We want to build a mobile shock wave lithotripter with its own X-ray C-arm, for breaking kidney stones at the patient's table. The buyers are public hospital groups that tender for one machine and share it between sites. It has to go through a 900 x 2,100 mm door, fit a bed lift 2.4 m deep, cross 10 degree ramps and stay under 600 kg. It runs from an ordinary 230 V, 16 A socket at no more than 3,500 W. Tenders score price as well as function, so aim for the middle of the market. Hospital technicians should be able to service it with normal tools. Plan on 100 a year.

The tables put the stone about 1 m above the floor. We need 750 mm free between the two X-ray units, and oblique views at least 25 degrees to either side. The treatment head must swing through at least 110 degrees round the stone and work from below or above the patient. Its focus must stay within 2 mm of the X-ray centre. It should reach stones 150 mm deep, give 2 shocks a second at full energy and rest on the skin with about 50 N. If the power fails nothing may drop, and staff must be able to free the patient by hand. They also need to fold the arms away from the table without power. IEC 60601-1 applies.

The imaging chain is bought in: a 9 inch intensifier of 21 kg and a 15 kW water-cooled tube head of 27 kg. We're a sheet metal and machining shop with a jobbing foundry nearby. There's no money for hard plastics tooling at this volume, and our rubber press can't cure anything thicker than 20 mm.

**Design reasoning**

**Two arms, one line**

The X-ray centre and the shock focus must coincide while both move. If I fix the head to the C-arm, every oblique view drags it off the skin. If the C-arm gets its own cart, the two need lining up at every visit. So both arms turn on one horizontal spindle whose axis passes through the focus, 1,005 mm above the floor. Each can move alone and the focus stays put.

The cabinet stands beside the table, with its front axle 740 mm from the focus. By estimate the arms weigh on that axle with 60 kg m forward. The cabinet's 380 kg or so, centred 0.7 m behind it, give about 270 kg m back. That is why the 45 kg transformer sits low at the rear. The front wheels are rated 400 kg each and the castors 200 kg.

To fold the arms, the spindle sits in a C45 steel knuckle that swivels 90 degrees by hand. Its two tapered bearings are 168 mm apart, middle to middle. The arms' moment of about 830 N m puts 830 / 0.168 = 4.9 kN on each. A sprung taper bolt locks either end of the swing.

**Getting 110 degrees past the C-arm**

A single fixed rail would need 110 degrees of travel plus the 17.5 degrees between the carriage's rollers, so 127.5 in all. At the rail's outer radius of 631 mm it meets the C-arm's limbs, whose inner faces lie 552 mm from the axis, at asin(552/631) = 61 degrees. Only 122 degrees fit between them, and a rail cut to that gives 104 at most. I therefore make the arc telescopic, which swings further once the arms are out of one plane, though less while they are in it. A 94 degree rail slides 63 degrees in its housing, and the carriage runs another 63 degrees on the rail.

Milling that rail from plate would take a block of 923 x 252 x 120 mm, about 75 kg, for a rail of some 10 kg. An aluminium 6063 extrusion, rolled soft and then aged, wastes little. Rolling isn't accurate enough for a track, so the seats for racks and raceways are milled afterwards about one centre. Six stainless wires of 6 mm carry the grooved steel rollers, since bare aluminium would wear. The face toward the patient stays smooth except for a 6 mm slit for the inner rack, and plastic-tyred rollers run there.

**What the motors must hold**

Carriage and head come to about 25 kg with water, centred 0.3 m from the focus. The push on the skin points at the focus, so it loads none of the drives.

- Tilt: tube and intensifier nearly balance. 6 kg x 9.81 x 0.66 m x sin 30 = 19 N m. The gearmotor gives 55 N m x 63/17, less 3%, about 195.
- Roll: about 130 N m with rail and head at the top of their travel, against the same 195.
- Arc: 74 N m for the head and 57 for the rail make 131, against 180.
- Orbit: 74 N m against 160.

All four are worm units with spring-applied brakes, so they hold without power. Each has a 6 mm hexagon socket for winding it back by hand. Tilt and roll pinions walk round one fixed gear on the spindle, which saves a second large gear.

The C-arm is a welded steel box, 120 x 48 x 3 mm. The tube's 30 kg at 0.82 m make 241 N m at the root. Over a section modulus of 16.8 cm3 that is 14 MPa, so the section is there for stiffness.

**The shock source**

A spark source would need new electrodes regularly, which shared hospitals would resent. I use a flat coil that throws off an aluminium membrane, with a lens to focus the wave. The capacitor holds 0.5 x 1.2 uF x (20 kV)^2 = 240 J, so a 600 J/s charger allows 2.5 shots a second. Even undamped, the current is 20 kV / 1.68 ohm = 11.9 kA, inside the switch's 15 kA.

A silicone lens has to make up sqrt(222^2 + 92^2) - 222 = 18 mm of path. At an index near 1.5 it comes out about 36 mm thick, well past the press's 20. Acrylic carries sound faster than water, so that lens is concave and can be turned: 5 mm thick in the middle and 42 at the rim. It also divides the cooling water from the cushion, whose pressure can then be set by itself. The pressed silicone cushion has 2.5 mm walls.

The X-ray tube peaks at 15 kW, far above the socket. A 60 mF bank at 400 V stores 4.8 kJ, enough for at most 0.3 s at full power.

**Making a hundred**

Frame and cabinet are sawn tube and laser-cut sheet, welded or screwed. The therapy housing and the carriage are curved, hollow and loaded, so each is two sand-cast A356 halves with walls of 7 and 5.5 mm, drafted and with milling stock on the joint. Tube covers and head shell are vacuum formed ABS with 1.5 degrees of draft on the tube covers. The smaller awkward covers are printed ASA. Bearings, gearmotors, high-voltage units, pumps and imaging are bought.

The head's leads and water run in one 50 mm hose, 2,220 mm long where the top of the orbit needs 2,070. The tube hose is 985 mm and needs 895 at full tilt.

**Putting it together and keeping it running**

Bearing cups are pressed into bare blocks and cones onto the knuckle, so no press force passes the rollers. Rail and carriage are rolled in by hand before their drives exist. Each arc drive then enters through a window with its pinion held 8.5 mm back to clear the rail, slides into mesh and is screwed down. It comes out the same way, once its stage is propped. The C-arm goes on bare. Tube and intensifier follow only when the cabinet's weight stands against them. Electronics slide in from the rear on three shelves.

A stop button drops two relays, which cut motors, X-rays and pulse circuit. Contact strips on the intensifier and round the head open the same circuit without software.

**Check against the brief**

- Door: met with the head hose strapped in. Rigid parts are 788 mm wide and 1,955 high. Left hanging, the hose loops out to about 590 mm from the middle, 985 mm overall. For doors its loop is therefore laid back along the cabinet's far side and held by a strap there, 272 + 50 + 4 = 326 mm from the middle, where 450 are free. The strap's press stud is ordered to open at 40 N, so that it lets go before the hose is strained if someone drives the head with it still closed. That pull is to be tested.
- Lift: met, 2,263 mm over the floor locks' pedals.
- Mass: I estimate 480 kg, and a tally by assemblies comes nearer 530. To be weighed.
- Ramps: missed for want of brakes and of a drive or winch. The levelling feet reach 132 mm behind the castors' contact, and 192 mm when it backs up a ramp, since the castors then swing 60 mm forward. Where a 10 degree ramp begins they so need 192 x tan 10 = 34 mm under them. At 12 mm they would strike, so they sit at 36, and their studs rise into holes in the deck, which leaves 9 mm of thread in the bosses when the feet stand on the floor. The floor locks' pads need 160 x tan 10 = 28 mm and have 32; 15 would be 13 too few. The floor locks press 700 N each. At a friction of 0.6 they hold 840 N, less than the 900 N or so that a 10 degree ramp pulls with, so it mustn't be parked there. Both front wheels need spring-applied brakes with a hand release; with half the weight on them they hold 530 x 9.81 x 0.5 x 0.6 = 1,560 N. Their room beside the wheels, and a release within reach of whoever pushes, have still to be worked out. Pushing it up takes the same 900 N, too much for two people, so it also needs a drive or a winch.
- Supply: 230 V and 3,500 W behind a 4 kVA transformer. To be tested.
- Focus height and opening: met, 1,005 mm and 848 mm.
- Oblique views: met, 30 degrees each way.
- Head swing: 126 degrees with the C-arm tilted or the therapy arm rolled at least 29 degrees out of the other's plane. Missed with both in one plane, where the arc halts early and leaves 82. Reaching 110 there would take a larger C-arm. Will the buyer accept 110 degrees only with one arm tilted or rolled aside?
- From below and above: met, the 220 degree roll covers both. Halfway round, the head's overhang loads each plastic-tyred roller on one side with 25 x 9.81 x 0.33 / 0.08 / 2, about 500 N. Polyamide tyres of this size are rated 400, so these are of PEEK and ordered for 600. With 10 mm of tread, a radius of 11 mm and a stiffness of 4,300 MPa, the load presses on them with sqrt(500 / 10 x 4,300 / (pi x 11)) = 79 MPa, and PEEK bears about 120. Whether they take flats when the arm stands so for long is to be tested.
- Focus within 2 mm: to be tested. Shims at the head's bracket set it.
- Depth of 150 mm: to be tested with the cushion folded down.
- Shock rate: the charger allows 2.5 a second. How warm the coil gets at 2 is to be tested.
- Push of 50 N: to be tested. The relief valve caps it near 95 N.
- Power failure: nothing drops, since worms and brakes hold at most 131 N m on a drive rated 180. Freeing the patient by hand is to be tested: winding uncouples the brake, and that the worm then holds alone must be worked out from its lead angle and tried under load.
- Folding by hand: met, 90 degrees, locked at both ends, once both arms are wound upright. They then stand out to the side, so it goes through doors with the arms forward.
- Service with normal tools: met for the arc's two drives and the shelves, which come out with hexagon keys. The roll drive lies inside the therapy housing, which must be opened for it once carriage and rail are out. Whether a technician's tools are enough for that, and for the tilt drive, has to be tried on the first machine.
- IEC 60601-1: to be tested.
- Price: not costed.

Tube hood and head shell have no contact sensor, and can crush someone against the table. Both need contact strips in the same stop circuit, as thin as the 1.5 mm one round the head. The rounded edge of the shell's back, 396 mm from the focus, passes only 7 mm over the hood's top at 403, and even one strip of 14 mm like the intensifier's would collide there. Still to be worked out are their shape over the rounded covers, a window for the X-ray beam in the hood's, and their leads to the guard relay, which takes only two sensors.

Other trade-offs I accept for now: the tilt and roll motors' bridges lose 3.05^2 x 0.2 = 1.9 W each, and their temperature must be measured on the first board. Four joints use pairs of round dowels, which demand accurate spacing. One cable bends tightly and another runs near a cut edge. Neither may stay so, since a damaged lead can burn or give a shock: the first needs a wider bend, the second a rubber edging.

**It can still roll away or trap a hand**

The model that follows doesn't have the wheel brakes, the drive or winch for ramps, the contact strips on hood and shell or the changes to the two cables yet. Its release waits for these, and for the buyer's answer on the head's swing.

design.py (build123d, millimetres) builds the pieces and their assembly, and ends with product, the parts list, where each made piece names the folder of its shop programs. Its other words: bodies: what moves as one, the first standing still; joins: how the copies of a body hold; joints: a tree, each at 0 in the pose drawn; stops: copies that meet at the end of a range; couples: gears, screws, belts and cables; followers: pushed along until they touch; rolls: how it runs on the floor; springs: their two ends; cables: drawn only; order: each copy with the way it comes from, and how far; show: about six seconds of the product at work; along: threaded on before the wire is fixed; yearly: how many are made in a year; spec: the ratings, loads, sizes and flows of such a product; drives: what moves each axis; tools: tool points with their payload. Part 1 of 7:

FILE: design.py
"""Mobile shock wave lithotripter: a wheeled cabinet, an X-ray C-arm and a telescopic therapy arc about one isocentre."""
import math
from functools import cache

from build123d import *

# The origin lies on the floor under the isocentre; +x runs toward the cabinet.
ISO_Z = 1005

# ---- Chassis
WHEEL_D, WHEEL_W, AXLE_X, AXLE_D = 230, 48, 740, 25
BEAM, BEAM_WALL, BEAM_HALF = 60, 4, 335
AXLE_Z, WHEEL_Y = WHEEL_D / 2, BEAM_HALF + 5
CAP_D, CAP_T = 204, 6
DECK_Z, DECK_T, DECK_HALF, DECK_END, DECK_R = 130, 6, 298, 2008, 44
DECK_START, UNDER_DECK = AXLE_X + BEAM / 2, DECK_Z - DECK_T
SILL_W, SILL_H, SILL_WALL, SILL_Y, SILL_END = 80, 40, 4, 150, 1960  # chassis rails
CROSS_XS = (1063, 1150)  # cross members under the mast
BUMPER_T, BUMPER_H, BUMPER_START = 12, 50, 960
BOW_X, BOW_R, BOW_H, BOW_Z, BOW_ANGLE = 596, 2900, 40, 117, 13.2
BOW_STAY_Y = 230
NOSE_CENTRE, NOSE_R, NOSE_FROM, NOSE_TO, NOSE_SLOPE = (733, 103), 110, 160, 78, 250
NOSE_T, NOSE_POST, NOSE_POST_X, NOSE_POST_YS = 3, 20, 810, (-240, 0, 240)
NOSE_TAIL_HALF, NOSE_TAPER = 226, 180  # behind the wheels the cover narrows to the cabinet's front, over this length
CASTOR_D, CASTOR_W, CASTOR_X, CASTOR_Y, CASTOR_TRAIL = 80, 30, 1845, 244, 30  # midway between bumper and chassis rail, so that it swings all round
CASTOR_HOLES = [(x, y) for x in (-40, 40) for y in (-30, 30)]
CASTOR_PLATE, CASTOR_PAD_T = (100, 80), 10
CASTOR_Z = UNDER_DECK - CASTOR_PAD_T
FLOOR_LOCK_X, FLOOR_LOCK_Y, FLOOR_LOCK_LIFT, PEDAL_Z, PEDAL_REACH = 1945, 60, 32, 66, 135
POLE_X, POLE_Y, POLE_D, POLE_WALL, POLE_TOP = 1985, -258, 38, 2, 1285
POLE_FOOT, POLE_FOOT_HOLES, POLE_PLATE = (108, 44, 20), (-62, -30), (124, 50, 5)
SLEEVE_D, SLEEVE_Z, SLEEVE_L, SLEEVE_HOLES = 48, 890, 165, (15, 150)
STAY_Z, STAY_D, STAY_BLOCK = 1127, 12, 20
FOOT_BOSS_D, FOOT_BOSS_L, FOOT_LIFT, FOOT_STUD_L = 30, 40, 36, 59  # raised clear of ramps, the studs reach into the deck

# ---- Cabinet
SKIN, FRONT, STEP_X, BACK = 1.5, 1002, 1323, 1925
HALF, REAR_HALF, PANEL_Z, PANEL_TOP, LIP = 272, 230, 157, 1343, 28
POST, POST_WALL, ROOF_T, RIVET_NUT_D, RIVET_NUT_L = 30, 2, 3, 7, 12
ROOF_Z = PANEL_TOP - SKIN
FRONT_POST = (FRONT + SKIN + POST / 2, HALF - SKIN - POST / 2)
SIDE_POST_Y, MID_POST_X, REAR_POST_X = REAR_HALF - SKIN - POST / 2, STEP_X + POST / 2, BACK - 2 * SKIN - POST / 2
PLINTH_T, STUD_Z = 3, 177
PLINTH_H, FRONT_PLINTH_H = 2 * (STUD_Z - DECK_Z), 130
MAST_X, MAST_HALF, MAST_DEPTH, MAST_T, MAST_R = 1060, 60, 90, 6, 9
SHELF_ZS, SHELF_T, SHELF_PLAY, SHELF_X = (520, 820, 1100), 3, 2, 1180
RUNNER, RUNNER_T, RUNNER_Y, RUNNER_HOLE, LIGHT_WAYS = 20, 3, SIDE_POST_Y - POST / 2, (10.5, 20), [(1100, -205), (1100, 205)]
DECK_EARTHS = {"mains": (1700, 205, 0), "head": (1130, 252, -90), "tube": (1160, 252, -90), "panel": (1845, 192, 0)}  # x, y and the lug's bearing
PANEL_EARTH, SOCKET_AT, COUPLINGS_AT = (175, 260), (120, 1250), [(-175, 175), (-175, 440)]  # on the rear panel
NEAR_SEAM, FAR_SEAM, SEAM = -166, 224, 3
RAISED_X, RAISED_Y, APRON_Z = 990, (-195, 262), 564
WINDOW_Y, WINDOW_Z, WINDOW_SLIT = (-157, 200), (834, 1224), (1.5, 30)
HOSE_PLATE_Y, HOSE_PLATE_TOP, HOSE_YS, HOSE_Z, HOSE_D, GLAND_WALL = 48, 252, (92, 175), 201, 50, 3
GLAND_D, HOSE_SLIT = HOSE_D + 2 * GLAND_WALL, (1.5, 27)
GLAND_L, HOSE_CLAMP_L, HOSE_CLAMP_GRIP, HOSE_CLAMP_WALL, HOSE_PAST = 10, 8, 3, 7, 22  # behind the sheet
BUTTON_Y, STOP_Z, RESET_Z, BUTTON_HOLE = -222, 1281, 1228, 22.5  # IEC 60947-5-1 panel hole
VENT_COLUMNS, VENT_L, VENT_W, VENT_Z, VENT_PITCH, VENT_ROWS = (1400, 1503, 1606), 96, 5, 194, 12, 94
SHUTTER_T, SHUTTER_H, SHUTTER_Y, SHUTTER_Z, PLEATS, PLEAT_PITCH = 1.6, 350, 52, 840, 9, 12.5
PLEAT_RIB, PLEAT_FOLD, PLEAT_FLANK = 3.5, 1.5, 70  # radii at the middle of the wall, and the flanks' angle
HEM, HEM_STRIP_T, HEM_SCREW_PITCH = 20, 2, 150  # behind the window's frame
LINER_X, LINER_Z, LINER_CHEEK_X, LINER_CHEEK_Z = 1018, (836, 1240), 946, (862, 1172)
FAR_LINER_X, FAR_LINER_Y, FAR_SHUTTER_Y, FAR_SHUTTER_Z = 1078, 205, 66, 890
TOP_Z, TOP_T, TOP_X = 1356, 15, (998, 1980)
TOP_HOLES = [(x, s * y) for x, y in ((1080, 200), (1480, 160), (1860, 160)) for s in (-1, 1)]
HOOK, HOOK_X = (45, 25, 25), 1475
SIDE_SCREW_X, PEG_HOLE = 1238, 6
FRONT_STUD_YS, HOSE_STUDS = (-205, -120, 10), [(62, 238), (210, 168)]
ROOF_SCREW = 18  # from the skin to the screws in its top lip
SIDE_PEG_XS, WINDOW_TOP_YS = (1070, 1290), (-130, 30, 190)
HOSE_STRAP, HOSE_STRAP_AT = (25, 220, 2), (1055, 500)  # width, length and thickness; x and z of its screw on the far side panel
NEAR_TOP_YS, FAR_TOP_YS, SILL_YS, FRONT_SCREW_Z = (-225, -185), (236, 256), (-110, 150), 812
POST_SCREW_ZS, INLET_AT, FAN_AT, FAN, FAN_PITCH = (200, 750, 1300), (120, 450), (0, 960), 120, 105

# ---- Swivel (sizes along z count from the isocentre's height)
KING_X, BARREL_D, BARREL_HALF, BARREL_FLAT = 910, 116, 70, 858
SMALL_BEARING, LARGE_BEARING = (50, 80, 20, 15.5), (70, 100, 20, 16)  # ISO 355 tapered rollers 32010 X and 32914: bore, outside, width, width of the cup
SMALL_CIRCLIP, LARGE_CIRCLIP, GROOVE_PLAY = (83.5, 2.5, 7), (103.5, 3, 8.4), 0.15  # DIN 472: groove, thickness, breadth
SEAL_T, SHIM_T = 0.3, 0.5  # sealing rings; DIN 988 shims are picked to suit and drawn at their mean thickness
SCREW_SHIM, PILLAR_SHIM, CONE_SHIM = (8, 14), (16, 22), (50, 62)
PILLARS, PILLAR_D, PILLAR_SPIGOT, PILLAR_SEAT = [(105, -30), (105, 30)], 28, (16, 6), 48
BLOCK_W, BLOCK_GAP, UPPER_BLOCK_H, LOWER_BLOCK_H = 100, 74, 100, 69
BLOCK_BOLTS = {h: [(y, z) for y in (-28, 28) for z in (17, h - 17)] for h in (UPPER_BLOCK_H, LOWER_BLOCK_H)}
BLOCK_WAY_D, LINER_SCREW, CLIP_AT = 44, (75, 56), (85, -32)
SWIVEL, STOP_PIN_D, STOP_PIN_R = 90, 8, 50
PIN_OVER, PIN_HOLE_UNDER = 0.01, 0.02  # a hardened m6 pin in a hole that is reamed under size
LOCK_Z, LOCK_H, LOCK_HALF, LOCK_END, LEVER_X, LOCK_SCREWS = BLOCK_GAP + UPPER_BLOCK_H, 35, 32, 72, 34, [(60, -21), (60, 21)]
LOCK_R, LOCK_HOLE, LOCK_ENTERS, LOCK_BOLT_D, LOCK_STEM_D, LOCK_BORE, LOCK_BORE_L = 50, 10, 5, 12, 14, 20, 62
LEVER_SHAFT_D, FINGER_D, FINGER_L, FINGER_WAY, LOCK_EYE_L, LOCK_SPRING = 14, 6, 26, 8, 15, (1.8, 19, 49, 64)  # spring: wire, outside, fitted and free length
LEVER_HUB_D, LEVER_HUB_L, LEVER_ROD_D, LEVER_L, LEVER_LEAN, LEVER_SWING, GRIP_L = 34, 56, 10, 105, 20, 22, 42
LOCK_GUARD_SPAN, LOCK_GUARD_Z, LOCK_GUARD_SCREWS, LOCK_GUARD_SCREW_Z = (212, 270), (156, 192), (224, 262), 166
SLEEVE_DOWELS, DOWEL_L, DOWEL_SEAT, DOWEL_SLOT = {6: 10, 8: 12}, 10, 6, 0.8  # dowel sleeves round M6 and M8 bolts

# ---- Spindle and gearing
SPINDLE_FRONT, SPINDLE_BACK, XHUB_X, ROLL_BLOCK_X = 657, 925, (795, 850), (668, 752)
MODULE, GEAR_Z, PINION_Z, TRACK_PINION_Z, BACKLASH = 2.5, 63, 17, 26, 0.15
GEAR_X, GEAR_W, PINION_W, KEY = 768, 26, 12, (14, 9, 28)  # DIN 6885 key
GEAR_HUB_D, GEAR_WASHER_T = 76, 3
GUARD_H, GUARD_R, GUARD_T, GUARD_SCREW_Y = 13.5, 88, 3, 38
CENTRES = MODULE * (GEAR_Z + PINION_Z) / 2
GEARBOX, GEARBOX_T, GEARBOX_PITCH, PILOT_D, SHAFT_D, CAM_SWITCH = 68, 46, 52, 36, 25, (44, 12)
SPLINE_Z, SPLINE_FLANK, END_WASHER_T = 14, ((8.75, 8.5), (10, 3.7)), 2  # DIN 5480 20 x 1.25: radius and half angle of a tooth's foot and tip
HAND_DRIVE_D, HAND_KEY, HAND_PLUG_D = 14, 6, 12  # every gearmotor has a hexagon socket on its worm, for an ISO 2936 key
GEARBOX_HOLES = [(x * GEARBOX_PITCH / 2, y * GEARBOX_PITCH / 2) for x in (-1, 1) for y in (-1, 1)]
TRACK_BOX_D, TRACK_BOX_T, TRACK_BOX_PCD, TRACK_SHAFT_D, TRACK_PINION_W, TRACK_BOX_Y = 51, 34, 38, 14, 5, 6
TRACK_HUB_D, TRACK_HUB_L, TRACK_SHOULDER_D, TRACK_KEY = 26, 16, 18, (5, 9)  # width and reach of the DIN 6885 key
ROLL_BLOCK_HALF, ROLL_BLOCK_H, ROLL_PLATE_T, ROLL_FRONT_SEAT = 52, 128, 6, 672
ROLL_BOLTS = [(x, z) for x in (684, 726) for z in (-52, 52)]
ROLL_DOWELS = ROLL_BOLTS[::3]
ROLL_PLATE_HOLES = [(y, z) for y in (-38, 38) for z in (-38, 38)]

# ---- X-ray arm
ARM_CENTRE, ARM_R, ARM_DEPTH, ARM_HALF, ARM_T, LIMB_Z, LIMB_END = -72, 920, 48, 60, 3, 600, 176
ARM_BACK_SWEEP, ARM_FACE_SWEEP, XHUB_FLAT, XHUB_R, LUG_T = 39.5, 38, 66, 90, 10
ARM_SCREW_ANGLES, FACE_SCREWS, LOOP_Z, LOOP_D = (18, 31), [(8, 6), (12, 22)], -262, 18  # the face's screws: angle below the hub, y
TILT_CLIP = (11.5, 35)  # angle below the hub, y
END_PLATE_T = 12
PAD_X = LIMB_END - END_PLATE_T
II_D, II_T, II_FACE, RIM_TOP, RING_TOP, SHELL_Z, II_TOP = 290, 1.5, 1450, 1464, 1482, 1585, 1955
RIM_D, RIM_BORE, BAND_D, GRID_D, GRID_T, RIM_PCD = 272, 232, 284, 240, 8, 258
CONTACT_RING_D, RIM_FACE = 294, II_FACE + 3  # the contact ring stands proud of the rim
II_PAD_HALF, II_BOLTS = 50, [(y, z) for y in (-32, 32) for z in (1660, 1740, 1820)]
RING_T, RING_D, OPEN_SEAM, HOOP_PLAY = 3, II_D + 0.04, 3, 1  # ring and head band are left open behind, and spring onto their seats
STRIP_W, STRIP_T, II_STRIP_TOP, II_SCREW_ZS, BAND_SCREW_Z = 40, 5, 1864, (1642, 1843), 1540
BOX_X, BOX_HALF, BOX_Z, BOX_TOP, FLOOR_HOLES = 330, 75, 1566, 1862, [(x, y) for x in (195, 225) for y in (-30, 30)]
TUBE_X, HOOD_L, HOOD_W, HOOD_Z, HOOD_SHOULDER, HOOD_TOP, DRAFT = -10, 346, 198, 398, 550, 602, 1.5
TUB_L, TUB_W, TUB_Z, TUB_TOP, TUB_R, COVER_T = 312, 178, 196, 412, 22, 2.1
HOOD_SCREW_Z, TUB_SCREW_Z, TUB_SCREW_XS, HOOD_STRIP = 422, 403, (-90, 70), (376, 547)
TUBE_BOSS_HALF, TUBE_BOSS_Z, TUBE_HOSE_Z = 55, (338, 394), 366
TUBE_BOLTS = [(y, z) for y in (-42, 42) for z in (350, 384)]
SNOUT_X, SNOUT_HALF, SNOUT_Z, SNOUT_SHOULDER, SNOUT_TOP = 262, 80, 393, 462, 535
HOSE_BOX_X, HOSE_BOX_Z = (148, 255), 332
LIMB_COVER_X, LIMB_COVER_Z, LIMB_COVER_HALF, LIMB_COVER_RADII, LIMB_COVER_NOSE = (263, 620), (430, 459), 67, (15, 6), (18, 11)
LIMB_SCREW_XS, LIMB_SCREW_Z, LIMB_SCREW_GRIP = (328, 552), 442, 4

# ---- Therapy arc (radii and angles about the isocentre, angles up from +x)
RAIL_IN, RAIL_OUT, FLANGE_T, INNER_HALF, OUTER_HALF, WAIST_HALF = 555, 631, 11, 60, 51, 28
RAIL_FROM, RAIL_TO, DARK_STRIP, STRIP_SCREW_IN = -55, 39, (-45, 38), 0.6
SLIT, SLIT_W, SLIT_CUTTER_D = (-51, 31), 6, 80  # its ends run out at the radius of the disc cutter
WIRE_D, GAUGE, ROLLER_D, ROLLER_W, ROLLER_REACH = 6, 40, 24, 11, 14  # track roller LFR50/8-6
FACE_ROLLER_D, WIRE_PLAY, RACK_PLAY = 22, 0.03, 0.05
THROW, ECCENTRIC_D, SPIGOT_D, SPIGOT_L, ECCENTRIC_SEAT, ECCENTRIC_END = 0.4, 12, 7, 10, 63, 72.5
WIRE_RADII = (RAIL_IN, RAIL_IN + FLANGE_T, RAIL_OUT - FLANGE_T, RAIL_OUT)
WIRE_SPAN = (RAIL_FROM + 0.05, RAIL_TO - 0.05)
OUTER_RACK_T, INNER_RACK_Z, OUTER_RACK_Z, INNER_RACK_BACK, OUTER_RACK_BACK = 8, 448, 503, 572, 614
INNER_RACK_SPAN, OUTER_RACK_SPAN, RACK_HEEL = (-50, 18), (-44, 26), (6, 2.5)  # the heel clears the slit's run-out: depth and angle
END_CAP_T, END_CAP_WAIST, END_CAP_SCREW = 6, 44, (565, 20)
ARC_RANGE, ORBIT_RANGE, ROLL_RANGE, TILT_RANGE = (-1, 62), (-44.5, 18.5), (-20, 200), (-30, 30)
ARC_ZONE, ZONE_CAM, PLANE_SWITCH_R, PLANE_SWITCH, PLANE_SWITCH_PITCH = 18, 19.5, 146, (60, 26, 14), 46
WALL, STOCK, BOSS_Y = 6, 3, GAUGE + ROLLER_W / 2 + SHIM_T  # cast wall, machining stock, face of the roller bosses
HOUSING_HALF, HOUSING_R, HOUSING_LIP, HOUSING_BACK, HOUSING_FOOT = 78, 792, 596, 767, -127
HOUSING_ROLLERS, ARC_PINION_ANGLE = (8.5, 36), 21
HOUSING_TIES, HOUSING_WEBS = [(607, 469), (724, 292), (688, -116)], (72, 22, -90)
GREASE_SCREW = (684, 232)
# Each gearmotor of the arc hangs on a plate in the far side. It goes in through the window under that plate with its pinion clear of the rail, and is slid into mesh.
# Places count from the pinion, along the motor and across it.
DRIVE_PLATE_T, DRIVE_PLATE_R, STAND_D, STAND_PCD, STAND_PILOT = 4, 8, 50, 34, (16, 3)
DRIVE_WINDOW, DRIVE_FRAME_Y, DRIVE_SLIDE = (73, 146, 36), (67, 65), 8.5  # round the pinion, along and across the motor
ARC_PLATE, ARC_PLATE_SCREWS = [(-56, 22), (-40, -58), (55, -55), (154, -42), (154, 28), (20, 37)], [(-46, 12), (-30, -48), (45, -45), (45, 25), (135, -34), (135, 19)]
ORBIT_PLATE, ORBIT_PLATE_SCREWS = [(-55, -21), (-10, -45), (126, -44), (159, -27), (159, 19), (30, 38), (-32, 39)], [(-44, -14), (-22, 30), (48, -33), (52, 24), (118, -33)]
ARM_HOSE_D, ARM_HOSE_X, FOOT_GLAND_D = 30, 652, 38
CARRIAGE_FACE, CARRIAGE_LIP, CARRIAGE_HALF, CARRIAGE_TOP, CARRIAGE_EDGE = 524, 592, 74, 30, 8
# Carriage and neck are one form, seen from the side: the neck's top runs from the carriage's face over a knee to the head. Corners: x, z, rounding.
NECK_ROOT, NECK_FILLET, NECK_TOP = 1.5, 40, [(394, -47, 25), (297, -156, 0)]
NECK_BELLY, BELLY_EDGE, NECK_DRAFT = [(338, -191, 0), (395, -134, 90), (546, -77, 60), (600, -80, 0)], 30, 1
CARRIAGE_JOINT, CARRIAGE_WALL, SIDE_STOCK = BOSS_Y, 5.5, 1.5  # the halves meet at the neck's far edge
CARRIAGE_ROLLERS, ORBIT_PINION_ANGLE, CARRIAGE_TIES, TIE_R = (1.5, 19), -4.1, (10, 26.5), 537
COVER_SPAN, COVER_EDGE, COVER_CHAMFER, COVER_SCREW_R, HATCH = (5.3, 29.3), 52, 5, 546, (18, 32, 38)
ELBOW_ROOT, ELBOW_TIP, ELBOW_D, COLLAR_D, COLLAR_L = (430, -77, -62), (560, -134, 3), 58, 88, 44
NECK_WAY_AT, NECK_WAY_D, ELBOW_INSERT = 38, 38, (6, 10)  # so far along from the elbow's root
ELBOW_FEET, ELBOW_FOOT_W, ELBOW_FOOT_PITCH, ELBOW_GRIP = (1, 88), 36, 20, 26  # two screws at each, and the metal under their heads
HOSE_CLIP, CLIP_GROOVE, COLLAR_SCREW_AT, COLLAR_SCREW_ANGLES = (60, 24), (2.5, 6.4), 24, (45, 205)  # in the collar: outside and length, depth and width

# ---- Therapy head (depths count back from the focus)
HEAD_ANGLE, HEAD_D, SOURCE_D = 45, 274, 180
CUSHION_AT = 70
CUSHION = [(91, 70, 4), (54, 87, -3.5), (101, 98, 5), (65, 112, -4), (123, 132, 9), (81, 154, -8), (108, 173, -11), (131, 159, 4), (127, 179, -3), (142, 185, 9), (142, 213, 5)]  # folds: radius, depth, rounding
CUSHION_T, BAND_T, MAT_T, BAND_AT, BASE_AT, SHELL_AT, HEAD_BACK = 2.5, 1, 1.5, 213, 300, 326, 378
LENS_AT, LENS_FLANGE_D, LENS_FLANGE_T, LENS_RING_T, LENS_PCD, LENS_SCREWS = 222, 217, 8, 3, 204, 12
LENS_RIMS, LENS_POLES, LENS_RADII = (204, 246), (228, 233), (157, 320)  # front and back: depths from the focus, and radii of the faces
JACKET_D, JACKET_WAIST_D, JACKET_BORE, SKIRT_END, CLAMP_AT = 258, 250, 184, 246, 276
BEAD_H, BEAD_END = 1.5, 229
MEMBRANE_T, FACING_D, FACING_T, FOIL_T, CARRIER_D, CLAMP_PCD = 0.3, 200, 0.5, 0.75, 208, 222
COIL_T, COIL_TURNS, COIL_PITCH, COIL_GAP, COIL_EYE_D, COIL_TURN = 1.5, 24, 3, 1.2, 6, 225
PORT_R, PORT_ANGLES, PORT_WAY_D = 116, (75, 255, 315, 165, 45, 135), 8  # supply, return, fill, vent, probe and camera
PORT_SEAL, PORT_SEAT, PORT_THREAD, WEEP_PCD = (10, 2), 1.2, 9, 210  # O-ring, depth of its seat, length of the M10 x 1
NOZZLE_AT, NOZZLE_W, NOZZLE_D, NOZZLE_OUT = 248, 6, 80, 81  # slits from the supply and return ports to the chamber behind the lens
CONNECTOR_D, CONNECTOR_L, CONNECTOR_PCD = 30, 44, 72
BRACKET_T, TONGUE_HALF, BRACKET_BOLTS, BRACKET_DOWELS = 22, CARRIAGE_JOINT, [(x, y) for x in (48, 92) for y in (-32, 32)], [(70, -32), (70, 32)]
TONGUE_BOLTS, SHELL_POSTS, HEAD_EARTH = (142, 184), [(-70, 0), (0, -80), (0, 80)], (-10, 48)
PROBE_HOLES, BAND_SCREWS, BAND_SCREW_AT, BAND_RIVET = (-76, -87, -98), (-25, 25, 150), 294, (-47, 259)

# ---- Units in the cabinet: place, foot plate, screw holes
def corners(length, width):
    return [(x * length / 2, y * width / 2) for x in (-1, 1) for y in (-1, 1)]


def ends(length):
    return [(-length / 2, 0), (length / 2, 0)]


TRAY_X, TRAY_HALF, TRAY_H = (1190, 1630), 192, 25
TRAY_Z = DECK_Z + SKIN
UNITS = {
    "Transformer": ((1765, 0, DECK_Z), (230, 340), corners(170, 312)),
    "Water tank": ((1520, -90, TRAY_Z), (200, 170), corners(176, 120)),
    "Cooler": ((1520, 95, TRAY_Z), (200, 150), corners(176, 110)),
    "Water pump": ((1320, -140, TRAY_Z), (170, 66), ends(146)),
    "Vacuum pump": ((1320, -62, TRAY_Z), (170, 66), ends(146)),
    "Degasser": ((1330, 15, TRAY_Z), (130, 70), ends(106)),
    "Valve block": ((1320, 90, TRAY_Z), (180, 50), ends(158)),
    "Relief valve": ((1250, 155, TRAY_Z), (104, 44), ends(82)),
    "Pressure valve": ((1357, 155, TRAY_Z), (104, 44), ends(82)),
    "Charger": ((1770, 0, SHELF_ZS[0]), (200, 360), corners(160, 336)),
    "Pulse capacitor": ((1545, 0, SHELF_ZS[0]), (150, 310), corners(110, 286)),
    "Pulse switch": ((1385, 70, SHELF_ZS[0]), (130, 110), ends(108)),
    "Dump resistor": ((1385, -80, SHELF_ZS[0]), (130, 60), ends(108)),
    "X-ray inverter": ((1700, 0, SHELF_ZS[1]), (300, 370), corners(250, 346)),
    "Energy store": ((1410, 0, SHELF_ZS[1]), (230, 370), corners(180, 346)),
    "Store isolator": ((1240, 0, SHELF_ZS[1]), (70, 170), corners(40, 146)),
    "Power supply": ((1775, -115, SHELF_ZS[2]), (220, 120), ends(198)),
    "Computer": ((1775, 70, SHELF_ZS[2]), (220, 200), corners(198, 150)),
    "Contactor": ((1600, -110, SHELF_ZS[2]), (90, 100), ends(70)),
    "Guard relay": ((1450, -145, SHELF_ZS[2]), (90, 60), ends(70)),
}
HOOD_X, HOOD_HALF, HOOD_H, HOOD_FEET = (1300, 1640), 158, 230, [(x, y) for x in (1340, 1600) for y in (-173, 173)]
PULSE_CABLE_D, FRONT_HOOD_WAYS, REAR_HOOD_WAYS = 11, [(70, 80), (100, 20), (-80, 20)], [(-30, 186), (30, 186)]  # y, and height over the shelf
BOARD, BOARD_T, BOARD_HOLES, BOARD_LIFT = (100, 70), 1.6, corners(92, 62), 8
DRIVE_BOARDS, STOP_BOARD, WATER_BOARD = [(x, y) for x in (1340, 1470) for y in (-50, 50)], (1600, 50), (1470, 145)
PLUGS = [(16 * k, y) for y in (27, -27) for k in range(-2, 3)]  # every board has its upright sockets at these places


# ---- Features that many pieces share
MIN, MAX, MID = Align.MIN, Align.MAX, Align.CENTER
CUT = Mode.SUBTRACT
PITCH = {3: 0.5, 4: 0.7, 5: 0.8, 6: 1, 8: 1.25, 10: 1.5, 12: 1.75, 16: 2}
CLEAR = {3: 3.4, 4: 4.5, 5: 5.5, 6: 6.6, 8: 9, 10: 11, 12: 13.5, 16: 17.5}
CORE = {3: 2.5, 4: 3.3, 5: 4.2, 6: 5, 8: 6.8, 10: 8.5, 12: 10.2, 16: 14}
POINT = 0.3  # height of a 118 degree drill point, in diameters
X, Y, Z = Vector(1, 0, 0), Vector(0, 1, 0), Vector(0, 0, 1)


def sin(angle):
    return math.sin(math.radians(angle))


def cos(angle):
    return math.cos(math.radians(angle))


def tan(angle):
    return math.tan(math.radians(angle))


def polar(radius, angle):
    return radius * cos(angle), radius * sin(angle)


def ring_of(diameter, count, start=0):
    return [polar(diameter / 2, start + 360 * k / count) for k in range(count)]


def facing(point, way):
    """A place at the point whose z looks that way."""
    return Plane(point, z_dir=way).location


def slab(xs, ys, zs, mode=Mode.ADD):
    """A block between two x, two y and two z."""
    with Locations((min(xs), min(ys), min(zs))):
        Box(abs(xs[1] - xs[0]), abs(ys[1] - ys[0]), abs(zs[1] - zs[0]), align=MIN, mode=mode)


def rod(points, way, d, length, mode=Mode.ADD):
    """Cylinders that run that way from the points."""
    with Locations(*[facing(p, way) for p in points]):
        Cylinder(d / 2, length, align=(MID, MID, MIN), mode=mode)


def drill(points, way, d, depth, blind=False):
    """Holes from the points, that way; a blind one ends in the drill's point."""
    rod([Vector(p) - Vector(way) * 0.5 for p in points], way, d, depth + (0.5 if blind else 1), CUT)
    if blind:
        with Locations(*[facing(Vector(p) + Vector(way) * depth, way) for p in points]):
            Cone(d / 2, 0, POINT * d, align=(MID, MID, MIN), mode=CUT)


def tap(points, way, m, depth, spare=3):
    """Blind threads at their major diameter, drilled so many pitches deeper."""
    drill(points, way, CORE[m], depth + spare * PITCH[m], blind=True)
    rod(points, way, m, depth, CUT)


def sink(points, way, m, depth):
    """Clearance holes, countersunk for ISO 10642."""
    drill(points, way, CLEAR[m], depth)
    with Locations(*[facing(p, way) for p in points]):
        Cone(1.12 * m, 0, 1.12 * m, align=(MID, MID, MIN), mode=CUT)


def dowel_seats(points, way, m):
    """Reamed seats for the dowel sleeves round bolts of that size."""
    drill(points, way, SLEEVE_DOWELS[m], DOWEL_SEAT, blind=True)


def dowel_slot(first, second):
    """The second sleeve's seat in a near half is a slot in line with the first, so that their distance needn't hold."""
    with BuildSketch(mode=Mode.PRIVATE) as sketch:
        with Locations(second):
            SlotCenterToCenter(DOWEL_SLOT, SLEEVE_DOWELS[6] + 0.03, rotation=math.degrees(math.atan2(second[1] - first[1], second[0] - first[0])))
    return sketch.sketch


def outline(points, plane=Plane.XY, radius=0):
    with BuildSketch(plane) as sketch:
        with BuildLine():
            Polyline(*points, close=True)
        make_face()
        if radius:
            fillet(sketch.vertices(), radius)
    return sketch.sketch


def spin(profile, mode=Mode.ADD):
    """A turned body about z from its (radius, z) profile."""
    revolve(outline(profile, Plane.XZ), Axis.Z, mode=mode)


def bush(bore, outside, z0, z1, edge=0.5):
    """Profile of a ring with broken edges; a bore of 0 makes it a pin."""
    a, b = bore / 2, outside / 2
    inside = [(a + edge, z1), (a, z1 - edge), (a, z0 + edge), (a + edge, z0)] if bore else [(0, z1), (0, z0)]
    return [(b - edge, z0), (b, z0 + edge), (b, z1 - edge), (b - edge, z1), *inside]


def sweep_about_z(section, span, mode=Mode.ADD):
    """An arc about z, between two angles, of a (radius, z) section."""
    revolve(outline(section, Plane.XZ.rotated((0, 0, span[0]))), Axis.Z, span[1] - span[0], mode=mode)


def both_sides(half):
    return half + [(r, -z) for r, z in reversed(half)]


def flange(a, b, out, up, t, leg, r=None):
    """A square bend and its leg. a to b is the sheet's outer edge where the bend starts; the leg stands leg high toward up."""
    r = t if r is None else r
    big, run = r + t, Vector(b) - Vector(a)
    with BuildSketch(Plane(a, x_dir=out, z_dir=Vector(out).cross(Vector(up))), mode=Mode.PRIVATE) as section:
        with BuildLine():
            RadiusArc((0, 0), (big, big), -big)
            Polyline((big, big), (big, leg), (r, leg), (r, big))
            RadiusArc((r, big), (0, t), r)
            Line((0, t), (0, 0))
        make_face()
    extrude(section.sketch, run.length, dir=run.normalized())


def course(start, heading, moves, shift=0):
    """Points along straights (length) and bends (radius, angle; positive to the left), shifted to the left: two for a line, three for an arc."""
    at, legs = Vector(start), []
    for move in moves:
        left = Vector(-sin(heading), cos(heading))
        if isinstance(move, tuple):
            radius, angle = math.copysign(move[0], move[1]), move[1]
            centre = at + left * radius
            legs.append([centre - Vector(-sin(heading + angle * f), cos(heading + angle * f)) * (radius - shift) for f in (0, 0.5, 1)])
            heading += angle
            at = centre - Vector(-sin(heading), cos(heading)) * radius
        else:
            end = at + Vector(cos(heading), sin(heading)) * move
            legs.append([at + left * shift, end + left * shift])
            at = end
    return legs


def between(first, second, plane):
    """The face between two courses."""
    with BuildSketch(plane) as sketch:
        with BuildLine():
            for leg in first + second + [[first[0][0], second[0][0]], [first[-1][-1], second[-1][-1]]]:
                ThreePointArc(*leg) if len(leg) == 3 else Line(*leg)
        make_face()
    return sketch.sketch


def tube(w, h, wall, length):
    """Hollow section along z from 0."""
    with BuildPart() as part:
        with BuildSketch():
            RectangleRounded(w, h, 2 * wall)
            RectangleRounded(w - 2 * wall, h - 2 * wall, wall, mode=CUT)
        extrude(amount=length)
    return part.part


def teeth(count, plane):
    """A 20 degree involute wheel with a tooth on its x axis."""
    pitch = MODULE * count / 2
    base, tip, root = pitch * cos(20), pitch + MODULE, pitch - 1.25 * MODULE

    def half_angle(r):
        roll = math.acos(min(base / r, 1))
        return 90 / count + math.degrees(tan(20) - math.radians(20) - math.tan(roll) + roll - BACKLASH / 2 / pitch)

    foot = max(base, root + 0.4 * MODULE)
    flank = [foot + (tip - foot) * f for f in (0, 0.15, 0.4, 0.7, 1)]
    toe = min(half_angle(foot) + math.degrees(0.33 * MODULE / root), 170 / count)
    with BuildSketch(plane) as sketch:
        with BuildLine():
            for k in range(count):
                a = 360 * k / count
                for side in (-1, 1):
                    Spline(*[polar(r, a + side * half_angle(r)) for r in flank])
                    ThreePointArc(polar(foot, a + side * half_angle(foot)), polar(root + 0.3 * (foot - root), a + side * (0.72 * half_angle(foot) + 0.28 * toe)), polar(root, a + side * toe))
                Line(polar(tip, a - half_angle(tip)), polar(tip, a + half_angle(tip)))
                Line(polar(root, a + toe), polar(root, a + 360 / count - toe))
        make_face()
    return sketch.sketch


# ---- Chassis
def make_axle_beam():
    return tube(BEAM, BEAM, BEAM_WALL, 2 * BEAM_HALF)


STUB_END = WHEEL_W - 1.5
STUB = [(0, -50), (BEAM / 2 - BEAM_WALL - 1.1, -50), (BEAM / 2 - BEAM_WALL - 0.1, -49), (BEAM / 2 - BEAM_WALL - 0.1, -5), (BEAM / 2 - 1, -5), (BEAM / 2 - 1, -0.5), (BEAM / 2 - 1.5, 0),
        (AXLE_D / 2 - 0.03, 0), (AXLE_D / 2 - 0.03, STUB_END - 1), (AXLE_D / 2 - 1, STUB_END), (0, STUB_END)]


def make_stub_axle():
    with BuildPart() as part:
        spin(STUB)
        tap([(0, 0, STUB_END)], -Z, 6, 14)
    return part.part


CAP = [(0, 0), (20, 0), (20, 2.5), (CAP_D / 2, 2.5), (CAP_D / 2, CAP_T - 1.5), (CAP_D / 2 - 4, CAP_T), (40, CAP_T + 1.5), (0, CAP_T + 1.5)]


def make_wheel_cap():
    with BuildPart() as part:
        spin(CAP)
        sink([(0, 0, CAP_T + 1.5)], -Z, 6, CAP_T + 1.5)
    return part.part


def make_chassis_rail():
    return tube(SILL_W, SILL_H, SILL_WALL, SILL_END - DECK_START)


def make_cross_member():
    return tube(SILL_W, SILL_H, SILL_WALL, 2 * SILL_Y - SILL_W)


def unit_holes(z):
    return [(x + u, y + v) for (x, y, at), _, holes in UNITS.values() if z <= at < z + 5 for u, v in holes]


CASTORS = [(CASTOR_X, s * CASTOR_Y) for s in (-1, 1)]
FLOOR_LOCKS = [(FLOOR_LOCK_X, s * FLOOR_LOCK_Y) for s in (-1, 1)]
CASTOR_SCREWS, FLOOR_LOCK_SCREWS = [[(x + u, y + v) for x, y in spots for u, v in CASTOR_HOLES] for spots in (CASTORS, FLOOR_LOCKS)]
POLE_SCREWS = [(POLE_X + u, POLE_Y) for u in POLE_FOOT_HOLES]
NOSE_POSTS = [(NOSE_POST_X, y) for y in NOSE_POST_YS]


def make_deck():
    with BuildPart() as part:
        with BuildSketch(Plane.XY.offset(UNDER_DECK)) as plan:
            Polygon(*both_sides([(DECK_START, DECK_HALF), (DECK_END, DECK_HALF)])[::-1], align=None)
            fillet(plan.vertices().group_by(Axis.X)[-1], DECK_R)
        extrude(amount=DECK_T)
        drill(level(unit_holes(DECK_Z) + [spot[:2] for spot in DECK_EARTHS.values()], DECK_Z), -Z, 5, DECK_T)
        drill(level(LIGHT_WAYS, DECK_Z), -Z, 10, DECK_T)
        drill(level(POLE_SCREWS + NOSE_POSTS, DECK_Z), -Z, CLEAR[6], DECK_T)
        drill(level([(POLE_X, s * POLE_Y) for s in (-1, 1)], DECK_Z), -Z, CLEAR[12], DECK_T)  # for the feet's studs
    return part.part


def make_castor_pad():
    with BuildPart() as part:
        with BuildSketch():
            RectangleRounded(CASTOR_PLATE[0] + 4, CASTOR_PLATE[1] + 2, 4)
        extrude(amount=CASTOR_PAD_T)
        drill(level(CASTOR_HOLES, 0), Z, 8, CASTOR_PAD_T)
    return part.part


BUMPER_R = DECK_R + BUMPER_T / 2
BUMPER_START_AT = (BUMPER_START, -DECK_HALF - BUMPER_T / 2)
BUMPER = [DECK_END - DECK_R - BUMPER_START, (BUMPER_R, 90), 2 * (DECK_HALF - DECK_R), (BUMPER_R, 90), DECK_END - DECK_R - BUMPER_START]


def make_bumper():
    with BuildPart() as part:
        extrude(between(*[course(BUMPER_START_AT, 0, BUMPER, s * BUMPER_T / 2) for s in (-1, 1)], Plane.XY), BUMPER_H, dir=Z)
    return part.part


def make_front_bumper():
    """An arc about its origin."""
    with BuildPart() as part:
        sweep_about_z(both_sides([(BOW_R - BUMPER_T / 2, BOW_H / 2), (BOW_R + BUMPER_T / 2, BOW_H / 2)]), (-BOW_ANGLE / 2, BOW_ANGLE / 2))
    return part.part


BOW_MITRE = math.degrees(math.asin(BOW_STAY_Y / (BOW_R - BUMPER_T / 2)))
BOW_STAY_L = AXLE_X - BEAM / 2 - (BOW_X + BOW_R - (BOW_R - BUMPER_T / 2) * cos(BOW_MITRE)) - 0.04


def make_bumper_stay():
    with BuildPart() as part:
        add(tube(POST, POST, POST_WALL, BOW_STAY_L + 5))
        split(bisect_by=Plane((0, 0, BOW_STAY_L), z_dir=(-sin(BOW_MITRE), 0, cos(BOW_MITRE))), keep=Keep.BOTTOM)
    return part.part


NOSE_START = Vector(NOSE_CENTRE) + Vector(polar(NOSE_R, NOSE_FROM))
NOSE = [(NOSE_R, NOSE_TO - NOSE_FROM), NOSE_SLOPE]
NOSE_FALL = 90 - NOSE_TO
NOSE_KNEE = Vector(NOSE_CENTRE) + Vector(polar(NOSE_R - NOSE_T, NOSE_TO))
NOSE_POST_L = NOSE_KNEE.Y - (NOSE_POST_X - NOSE_KNEE.X) * tan(NOSE_FALL) - DECK_Z


NOSE_HALF, NOSE_TAIL = WHEEL_Y - 3, NOSE_KNEE + Vector(polar(NOSE_SLOPE, -NOSE_FALL))
NOSE_SLANT = Plane((NOSE_TAIL.X, 0, NOSE_TAIL.Y), x_dir=(cos(NOSE_FALL), 0, -sin(NOSE_FALL)), z_dir=(sin(NOSE_FALL), 0, cos(NOSE_FALL)))
CHEEK_ENDS = [NOSE_SLANT.from_local_coords(p) for p in ((0, NOSE_TAIL_HALF - 4), (-NOSE_TAPER, NOSE_HALF - 4))]
CHEEK_RUN = Vector(CHEEK_ENDS[1].X - CHEEK_ENDS[0].X, CHEEK_ENDS[1].Y - CHEEK_ENDS[0].Y)


def make_front_cover():
    with BuildPart() as part:
        extrude(between(*[course(NOSE_START, NOSE_FROM - 90, NOSE, shift) for shift in (0, -NOSE_T)], Plane.XZ), NOSE_HALF, both=True)
        for s in (-1, 1):
            extrude(outline([(0, s * NOSE_TAIL_HALF), (1, s * NOSE_TAIL_HALF), (1, s * WHEEL_Y), (-NOSE_TAPER, s * WHEEL_Y), (-NOSE_TAPER, s * NOSE_HALF)], NOSE_SLANT), 2 * NOSE_T, both=True, mode=CUT)
    return part.part


def make_cover_cheek():  # closes the cover's slanted edge behind the wheel
    foot, (tail, knee) = DECK_Z + 2, CHEEK_ENDS
    with BuildPart() as part:
        extrude(outline([(0, foot), (CHEEK_RUN.length, foot), (CHEEK_RUN.length, knee.Z), (0, tail.Z)]), SKIN, dir=Z)
    return part.part


def make_cover_post():
    with BuildPart() as part:
        slab((-NOSE_POST / 2, NOSE_POST / 2), (-NOSE_POST / 2, NOSE_POST / 2), (0, NOSE_POST_L + 5))
        split(bisect_by=Plane((0, 0, NOSE_POST_L), z_dir=(sin(NOSE_FALL), 0, cos(NOSE_FALL))), keep=Keep.BOTTOM)
        tap([(0, 0, 0)], Z, 6, 14)
    return part.part


def make_foot_boss():
    return make_spacer(12, FOOT_BOSS_D, FOOT_BOSS_L)


POLE_Z = DECK_Z + POLE_FOOT[2] + POLE_PLATE[2]


def make_pole():
    with BuildPart() as part:
        rod([(0, 0, 0)], Z, POLE_D, POLE_TOP - POLE_Z)
        rod([(0, 0, 0)], Z, POLE_D - 2 * POLE_WALL, POLE_TOP - POLE_Z, CUT)
        drill([(-POLE_D / 2, 0, SLEEVE_Z + z - POLE_Z) for z in SLEEVE_HOLES], X, CORE[4], 3)
        for s, d in ((-1, CLEAR[5]), (1, 9)):  # the stay's screw passes the outer wall and bears on the inner one
            drill([(s * POLE_D / 2, 0, STAY_Z - POLE_Z)], X * -s, d, 3)
    return part.part


def make_pole_foot():
    with BuildPart() as part:
        slab((24 - POLE_FOOT[0] - 8, 24), (-POLE_FOOT[1] / 2, POLE_FOOT[1] / 2), (0, POLE_FOOT[2]))
        tap([(x, 0, 0) for x in POLE_FOOT_HOLES], Z, 6, 12)
    return part.part


def make_pole_plate():
    with BuildPart() as part:
        with BuildSketch():
            with Locations((POLE_PLATE[1] / 2, 0)):
                RectangleRounded(*POLE_PLATE[:2], 4, align=(MAX, MID))
        extrude(amount=POLE_PLATE[2])
    return part.part


SLEEVE = bush(POLE_D + 0.3, SLEEVE_D, 0, SLEEVE_L, 1.5)


def make_sleeve():
    with BuildPart() as part:
        spin(SLEEVE)
        drill([(-SLEEVE_D / 2, 0, z) for z in SLEEVE_HOLES], X, CLEAR[4], 6)
    return part.part


STAY_L, STAY_OUT = POLE_X - POLE_D / 2 - REAR_POST_X - STAY_BLOCK / 2, -POLE_Y - REAR_HALF


def make_stay():
    with BuildPart() as part:
        rod([(0, 0, 0)], Z, STAY_D, STAY_L)
        tap([(0, 0, STAY_L)], -Z, 5, 12)
    return part.part


def make_stay_block():
    with BuildPart() as part:
        slab((-STAY_BLOCK / 2, STAY_BLOCK / 2), (-STAY_BLOCK / 2, STAY_BLOCK / 2), (0, STAY_OUT + 8))
        drill([(0, 0, 0)], Z, CLEAR[5], STAY_OUT + 8)
    return part.part

# ---- Frame
POST_L, SILL_L, SHELF_END = ROOF_Z - ROOF_T - DECK_Z, 2 * FRONT_POST[1] - POST, BACK - SKIN - 2
FRONT_POST_BACK, SILL_Z = FRONT + SKIN + POST, WINDOW_Z[0] - SKIN - POST / 2


def make_post():
    return tube(POST, POST, POST_WALL, POST_L)


RUNNER_L = SHELF_END - SHELF_X
SHELF_SCREWS = [(x, s * (RUNNER_Y - RUNNER_HOLE[0])) for s in (-1, 1) for x in (SHELF_X + RUNNER_HOLE[1], SHELF_END - RUNNER_HOLE[1])]


def make_runner():
    """An angle along z; a shelf slides on the back of its x leg."""
    with BuildPart() as part:
        extrude(outline([(0, 0), (RUNNER, 0), (RUNNER, RUNNER_T), (RUNNER_T, RUNNER_T), (RUNNER_T, RUNNER), (0, RUNNER)]), RUNNER_L, dir=Z)
        drill([(RUNNER_HOLE[0], 0, z) for z in (RUNNER_HOLE[1], RUNNER_L - RUNNER_HOLE[1])], Y, RIVET_NUT_D, RUNNER_T)
    return part.part


def make_rear_post():
    with BuildPart() as part:
        add(make_post())
        drill([(POST / 2, 0, z - DECK_Z) for z in POST_SCREW_ZS], -X, RIVET_NUT_D, POST)
        drill([(0, -POST / 2, STAY_Z - DECK_Z)], Y, RIVET_NUT_D, POST_WALL)
    return part.part


def make_middle_post():
    with BuildPart() as part:
        add(make_post())
        drill([(0, -POST / 2, z - DECK_Z) for z in POST_SCREW_ZS], Y, RIVET_NUT_D, POST_WALL)
    return part.part


def make_window_rail():
    """Its z lies along the cabinet's y, its y points down."""
    with BuildPart() as part:
        add(tube(POST, POST, POST_WALL, SILL_L))
        drill([(0, -POST / 2, y + SILL_L / 2) for y in SILL_YS], Y, RIVET_NUT_D, POST_WALL)
        drill([(-POST / 2, SILL_Z - FRONT_SCREW_Z, y + 20 + SILL_L / 2) for y in SILL_YS], X, RIVET_NUT_D, POST_WALL)
    return part.part


MAST_BOLTS = [(y, ISO_Z + s * (BLOCK_GAP + z)) for s, h in ((1, UPPER_BLOCK_H), (-1, LOWER_BLOCK_H)) for y, z in BLOCK_BOLTS[h]]
FAR_LINER_SCREWS = [(FAR_LINER_X + 40, z) for z in (LINER_Z[0] + 40, LINER_Z[1] - 40)]


def make_mast():
    flat, top = MAST_HALF - MAST_T - MAST_R, ROOF_Z - ROOF_T
    with BuildPart() as part:
        slab((MAST_X, MAST_X + MAST_T), (-flat, flat), (DECK_Z, top))
        for s in (-1, 1):
            flange((MAST_X, s * flat, DECK_Z), (MAST_X, s * flat, top), Y * s, X, MAST_T, MAST_DEPTH, MAST_R)
        drill([(MAST_X, y, z) for y, z in MAST_BOLTS], X, CLEAR[10], MAST_T)
        drill([(MAST_X, 0, ISO_Z)], X, 36, MAST_T)  # the key reaches the spindle's bolt here
        drill([(x, MAST_HALF, z) for x, z in FAR_LINER_SCREWS], -Y, 5, MAST_T)
    return part.part


def board_holes():
    return [(x + u, y + v) for x, y in DRIVE_BOARDS + [STOP_BOARD, WATER_BOARD] for u, v in BOARD_HOLES]


def make_shelf(k):
    z, half, lead = SHELF_ZS[k], RUNNER_Y - SHELF_PLAY, 8
    with BuildPart() as part:
        extrude(outline(both_sides([(SHELF_X, half - lead), (SHELF_X + lead, half), (SHELF_END, half)]), Plane.XY.offset(z)), SHELF_T, dir=-Z)
        drill(level(SHELF_SCREWS, z), -Z, CLEAR[5], SHELF_T)
        drill(level(unit_holes(z) + HOOD_FEET * (k == 0), z), -Z, RIVET_NUT_D, SHELF_T)
        if k == 2:
            drill(level(board_holes(), z), -Z, 3, SHELF_T)
    return part.part


RECESS_FLOOR_Z, RECESS_ROOF_Z, RECESS_ROOF_X = WINDOW_Z[0] - SKIN - 2 * POST_WALL - SKIN, LINER_Z[1] + 1, RAISED_X + 2 * SKIN


def make_recess_plate(front):
    """Floor or roof of the swivel's recess; it reaches round the mast to the far liner."""
    with BuildPart() as part:
        slab((front, FAR_LINER_X + SKIN), (NEAR_SEAM, FAR_SEAM), (0, SKIN))
        slab((MAST_X, MAST_X + MAST_DEPTH), (-MAST_HALF, MAST_HALF), (0, SKIN), CUT)
    return part.part


FRONT_TOP_X = FRONT + ROOF_SCREW
ROOF_SCREWS = [(FRONT_TOP_X, y) for y in WINDOW_TOP_YS + NEAR_TOP_YS + FAR_TOP_YS]
PANEL_PEGS = [(x, s * (HALF - ROOF_SCREW)) for s in (-1, 1) for x in SIDE_PEG_XS]


def make_roof():
    edge = 2 * SKIN + 0.5
    with BuildPart() as part:
        extrude(outline(both_sides([(FRONT + edge, HALF - edge), (STEP_X - edge, HALF - edge), (STEP_X - edge, REAR_HALF - edge), (BACK - edge, REAR_HALF - edge)]), Plane.XY.offset(ROOF_Z)), ROOF_T, dir=-Z)
        drill(level(ROOF_SCREWS + PANEL_PEGS, ROOF_Z), -Z, 3, ROOF_T)
        drill(level(TOP_HOLES, ROOF_Z), -Z, RIVET_NUT_D, ROOF_T)
    return part.part


HOSE_HOLES = [(y, HOSE_Z) for y in HOSE_YS]
FRONT_STUDS = [(y, STUD_Z) for y in FRONT_STUD_YS] + HOSE_STUDS


def make_front_plinth():
    x = FRONT + SKIN
    with BuildPart() as part:
        slab((x, x + PLINTH_T), (-SILL_L / 2, SILL_L / 2), (DECK_Z, DECK_Z + FRONT_PLINTH_H))
        drill([(x, y, z) for y, z in FRONT_STUDS], X, CLEAR[4], PLINTH_T)
        drill([(x, y, z) for y, z in HOSE_HOLES], X, GLAND_D + 8, PLINTH_T)
    return part.part


def make_step_plinth():
    """The near one, about its screw's height; turned over it is the far one."""
    y, end, zs = SKIN - HALF, STEP_X - SKIN - 0.5 - 2 * PLINTH_T, (-PLINTH_H / 2, PLINTH_H / 2)
    with BuildPart() as part:
        slab((FRONT_POST_BACK, end), (y, y + PLINTH_T), zs)
        flange((end, y, zs[0]), (end, y, zs[1]), X, Y, PLINTH_T, HALF - REAR_HALF)
        drill([(SIDE_SCREW_X, y, 0)], Y, 3, PLINTH_T)
    return part.part


def make_side_plinth():
    y = SKIN - REAR_HALF
    with BuildPart() as part:
        slab((MID_POST_X + POST / 2, REAR_POST_X - POST / 2), (y, y + PLINTH_T), (-PLINTH_H / 2, PLINTH_H / 2))
    return part.part


# ---- Panels, drawn where they hang
BEND, LIP_Z = 2 * SKIN, PANEL_TOP - 2 * SKIN
STUD_D = 4


def lip(a, b, inward, holes=(), leg=LIP, d=CLEAR[3]):
    """The top flange by which a panel hangs on the roof."""
    flange((*a, LIP_Z), (*b, LIP_Z), Z, inward, SKIN, leg)
    if holes:
        drill(level(holes, PANEL_TOP), -Z, d, SKIN)


def make_side_panel(s):
    """It hangs on two pegs in the roof; with its one screw out, it lifts off under the top plate."""
    y, start, end = s * HALF, FRONT + SEAM + 1, STEP_X - BEND
    with BuildPart() as part:
        slab((start, end), (y, y - s * SKIN), (PANEL_Z, LIP_Z))
        flange((end, y, PANEL_Z), (end, y, LIP_Z), X, Y * -s, SKIN, HALF - REAR_HALF - 0.5)
        lip((FRONT + LIP + 4, y), (end - 1, y), Y * -s, [p for p in PANEL_PEGS if s * p[1] > 0], d=PEG_HOLE)
        drill([(SIDE_SCREW_X, y, STUD_Z)], Y * -s, CLEAR[3], SKIN)
        if s > 0:
            drill([(HOSE_STRAP_AT[0], y, HOSE_STRAP_AT[1])], Y * -s, RIVET_NUT_D, SKIN)
    return part.part


def make_vent_panel(s):
    """The service panel. All its screws are outside: three beside the step, and three of the rear panel's, which pass through its rear flange."""
    y, start, end, relief = s * REAR_HALF, STEP_X + 1, BACK - SKIN - BEND, 2
    with BuildPart() as part:
        with BuildSketch(Plane.XZ.offset(-y)):
            with Locations((start, PANEL_Z)):
                Rectangle(end - start, LIP_Z - PANEL_Z, align=MIN)
            with Locations((end, LIP_Z)):
                Rectangle(2 * relief, 2 * relief, mode=CUT)
            with Locations(*[(x, VENT_Z + k * VENT_PITCH) for x in VENT_COLUMNS for k in range(VENT_ROWS)]):
                Rectangle(VENT_L, VENT_W, mode=CUT)
            with Locations(*[(MID_POST_X, z) for z in POST_SCREW_ZS], *[(REAR_POST_X, STAY_Z)] * (s < 0)):
                Circle(CLEAR[5] / 2, mode=CUT)
        extrude(amount=s * SKIN)
        lip((start, y), (end - relief, y), Y * -s)
        flange((end, y, PANEL_Z), (end, y, LIP_Z - relief), X, Y * -s, SKIN, LIP)
        drill([(BACK - SKIN, s * SIDE_POST_Y, z) for z in POST_SCREW_ZS], -X, CLEAR[5], SKIN)
    return part.part


def front_strip(ys, top_ys):
    slab((FRONT, FRONT + SKIN), ys, (PANEL_Z, LIP_Z))
    free = HALF - 2 * SKIN  # the side panel lifts past the lip's end
    lip((FRONT, max(ys[0], -free)), (FRONT, min(ys[1], free)), X, [(FRONT_TOP_X, y) for y in top_ys])


def make_button_strip():
    with BuildPart() as part:
        front_strip((-HALF, NEAR_SEAM - SEAM / 2), NEAR_TOP_YS)
        drill([(FRONT, BUTTON_Y, z) for z in (STOP_Z, RESET_Z)], X, BUTTON_HOLE, SKIN)
        drill([(FRONT, FRONT_STUD_YS[0], STUD_Z)], X, STUD_D, SKIN)
    return part.part


def make_far_strip():
    with BuildPart() as part:
        front_strip((FAR_SEAM + SEAM / 2, HALF), FAR_TOP_YS)
    return part.part


def make_front_panel():
    near, far, top = NEAR_SEAM + SEAM / 2, FAR_SEAM - SEAM / 2, WINDOW_Z[0] - 6
    with BuildPart() as part:
        extrude(outline([(near, PANEL_Z), (HOSE_PLATE_Y - 1, PANEL_Z), (HOSE_PLATE_Y - 1, HOSE_PLATE_TOP + 1), (far, HOSE_PLATE_TOP + 1), (far, top), (near, top)], Plane.YZ.offset(FRONT)), SKIN, dir=X)
        drill([(FRONT, y, STUD_Z) for y in FRONT_STUD_YS[1:]], X, STUD_D, SKIN)
        drill([(FRONT, y + 20, FRONT_SCREW_Z) for y in SILL_YS], X, CLEAR[5], SKIN)
    return part.part


def make_hose_plate():
    with BuildPart() as part:
        slab((FRONT, FRONT + SKIN), (HOSE_PLATE_Y, FAR_SEAM - SEAM / 2), (PANEL_Z, HOSE_PLATE_TOP))
        drill([(FRONT, y, z) for y, z in HOSE_HOLES], X, GLAND_D, SKIN)
        drill([(FRONT, y, z) for y, z in HOSE_STUDS], X, STUD_D, SKIN)
        slab((FRONT - 1, FRONT + 2), [(sum(HOSE_YS) + s * HOSE_SLIT[0]) / 2 for s in (-1, 1)], (HOSE_PLATE_TOP - HOSE_SLIT[1], HOSE_PLATE_TOP), CUT)
    return part.part


def raised_panel(zs):
    """A face that stands proud of the cabinet's front on its two side flanges."""
    ys = (RAISED_Y[0] + BEND, RAISED_Y[1] - BEND)
    slab((RAISED_X, RAISED_X + SKIN), ys, zs)
    for y, out in zip(ys, (-Y, Y)):
        flange((RAISED_X, y, zs[0]), (RAISED_X, y, zs[1]), out, X, SKIN, FRONT - RAISED_X - 0.2)


def make_window_frame():
    with BuildPart() as part:
        raised_panel((WINDOW_Z[0] + 1, LIP_Z))
        slab((RAISED_X - 1, RAISED_X + 2), WINDOW_Y, (WINDOW_Z[0], WINDOW_Z[1]), CUT)
        slab((RAISED_X - 1, RAISED_X + 2), (-WINDOW_SLIT[0] / 2, WINDOW_SLIT[0] / 2), (WINDOW_Z[1], WINDOW_Z[1] + WINDOW_SLIT[1]), CUT)
        lip((RAISED_X, NEAR_SEAM + SEAM / 2), (RAISED_X, FAR_SEAM - SEAM / 2), X, [(FRONT_TOP_X, y) for y in WINDOW_TOP_YS], FRONT - RAISED_X + LIP)
    return part.part


def make_apron():
    top = WINDOW_Z[0] - BEND
    with BuildPart() as part:
        raised_panel((APRON_Z, top))
        flange((RAISED_X, NEAR_SEAM + SEAM / 2, top), (RAISED_X, FAR_SEAM - SEAM / 2, top), Z, X, SKIN, FRONT_POST_BACK - RAISED_X)
        drill([(FRONT_POST[0], y, WINDOW_Z[0]) for y in SILL_YS], -Z, CLEAR[5], SKIN)
    return part.part


NEAR_LINER_SCREWS = [(KING_X + LINER_SCREW[0], ISO_Z + s * (BLOCK_GAP + LINER_SCREW[1])) for s in (-1, 1)]


HEM_Y = SHUTTER_Y + PLEATS * PLEAT_PITCH + HEM
HEM_SCREW_Y, HEM_HOLES = HEM_Y - HEM / 2 + 2, [k * HEM_SCREW_PITCH for k in (-1, 0, 1)]
SHUTTERS_AT = [(LINER_X, 0, SHUTTER_Z + SHUTTER_H / 2), (FAR_LINER_X, FAR_SHUTTER_Y - SHUTTER_Y, FAR_SHUTTER_Z + SHUTTER_H / 2)]
NEAR_HEM_SCREWS, FAR_HEM_SCREWS = [[(x, y + s * HEM_SCREW_Y, z + v) for v in HEM_HOLES] for s, (x, y, z) in zip((-1, 1), SHUTTERS_AT)]


def make_near_liner():
    """It backs the near shutter, and its cheek closes the side of the swivel up to the barrel."""
    y, zs = -BLOCK_W / 2, (LINER_Z[0] + 4, LINER_Z[1])
    with BuildPart() as part:
        slab((LINER_X, LINER_X + SKIN), (-HEM_Y, y - BEND), zs)
        flange((LINER_X + SKIN, y - BEND, zs[0]), (LINER_X + SKIN, y - BEND, WINDOW_Z[1] - 4), Y, -X, SKIN, 48)
        slab((LINER_CHEEK_X, LINER_X - 2 * BEND), (y - SKIN, y), LINER_CHEEK_Z)
        drill([(x, y, z) for x, z in NEAR_LINER_SCREWS], -Y, CLEAR[5], SKIN)
        drill(NEAR_HEM_SCREWS, X, CLEAR[4], SKIN)
    return part.part
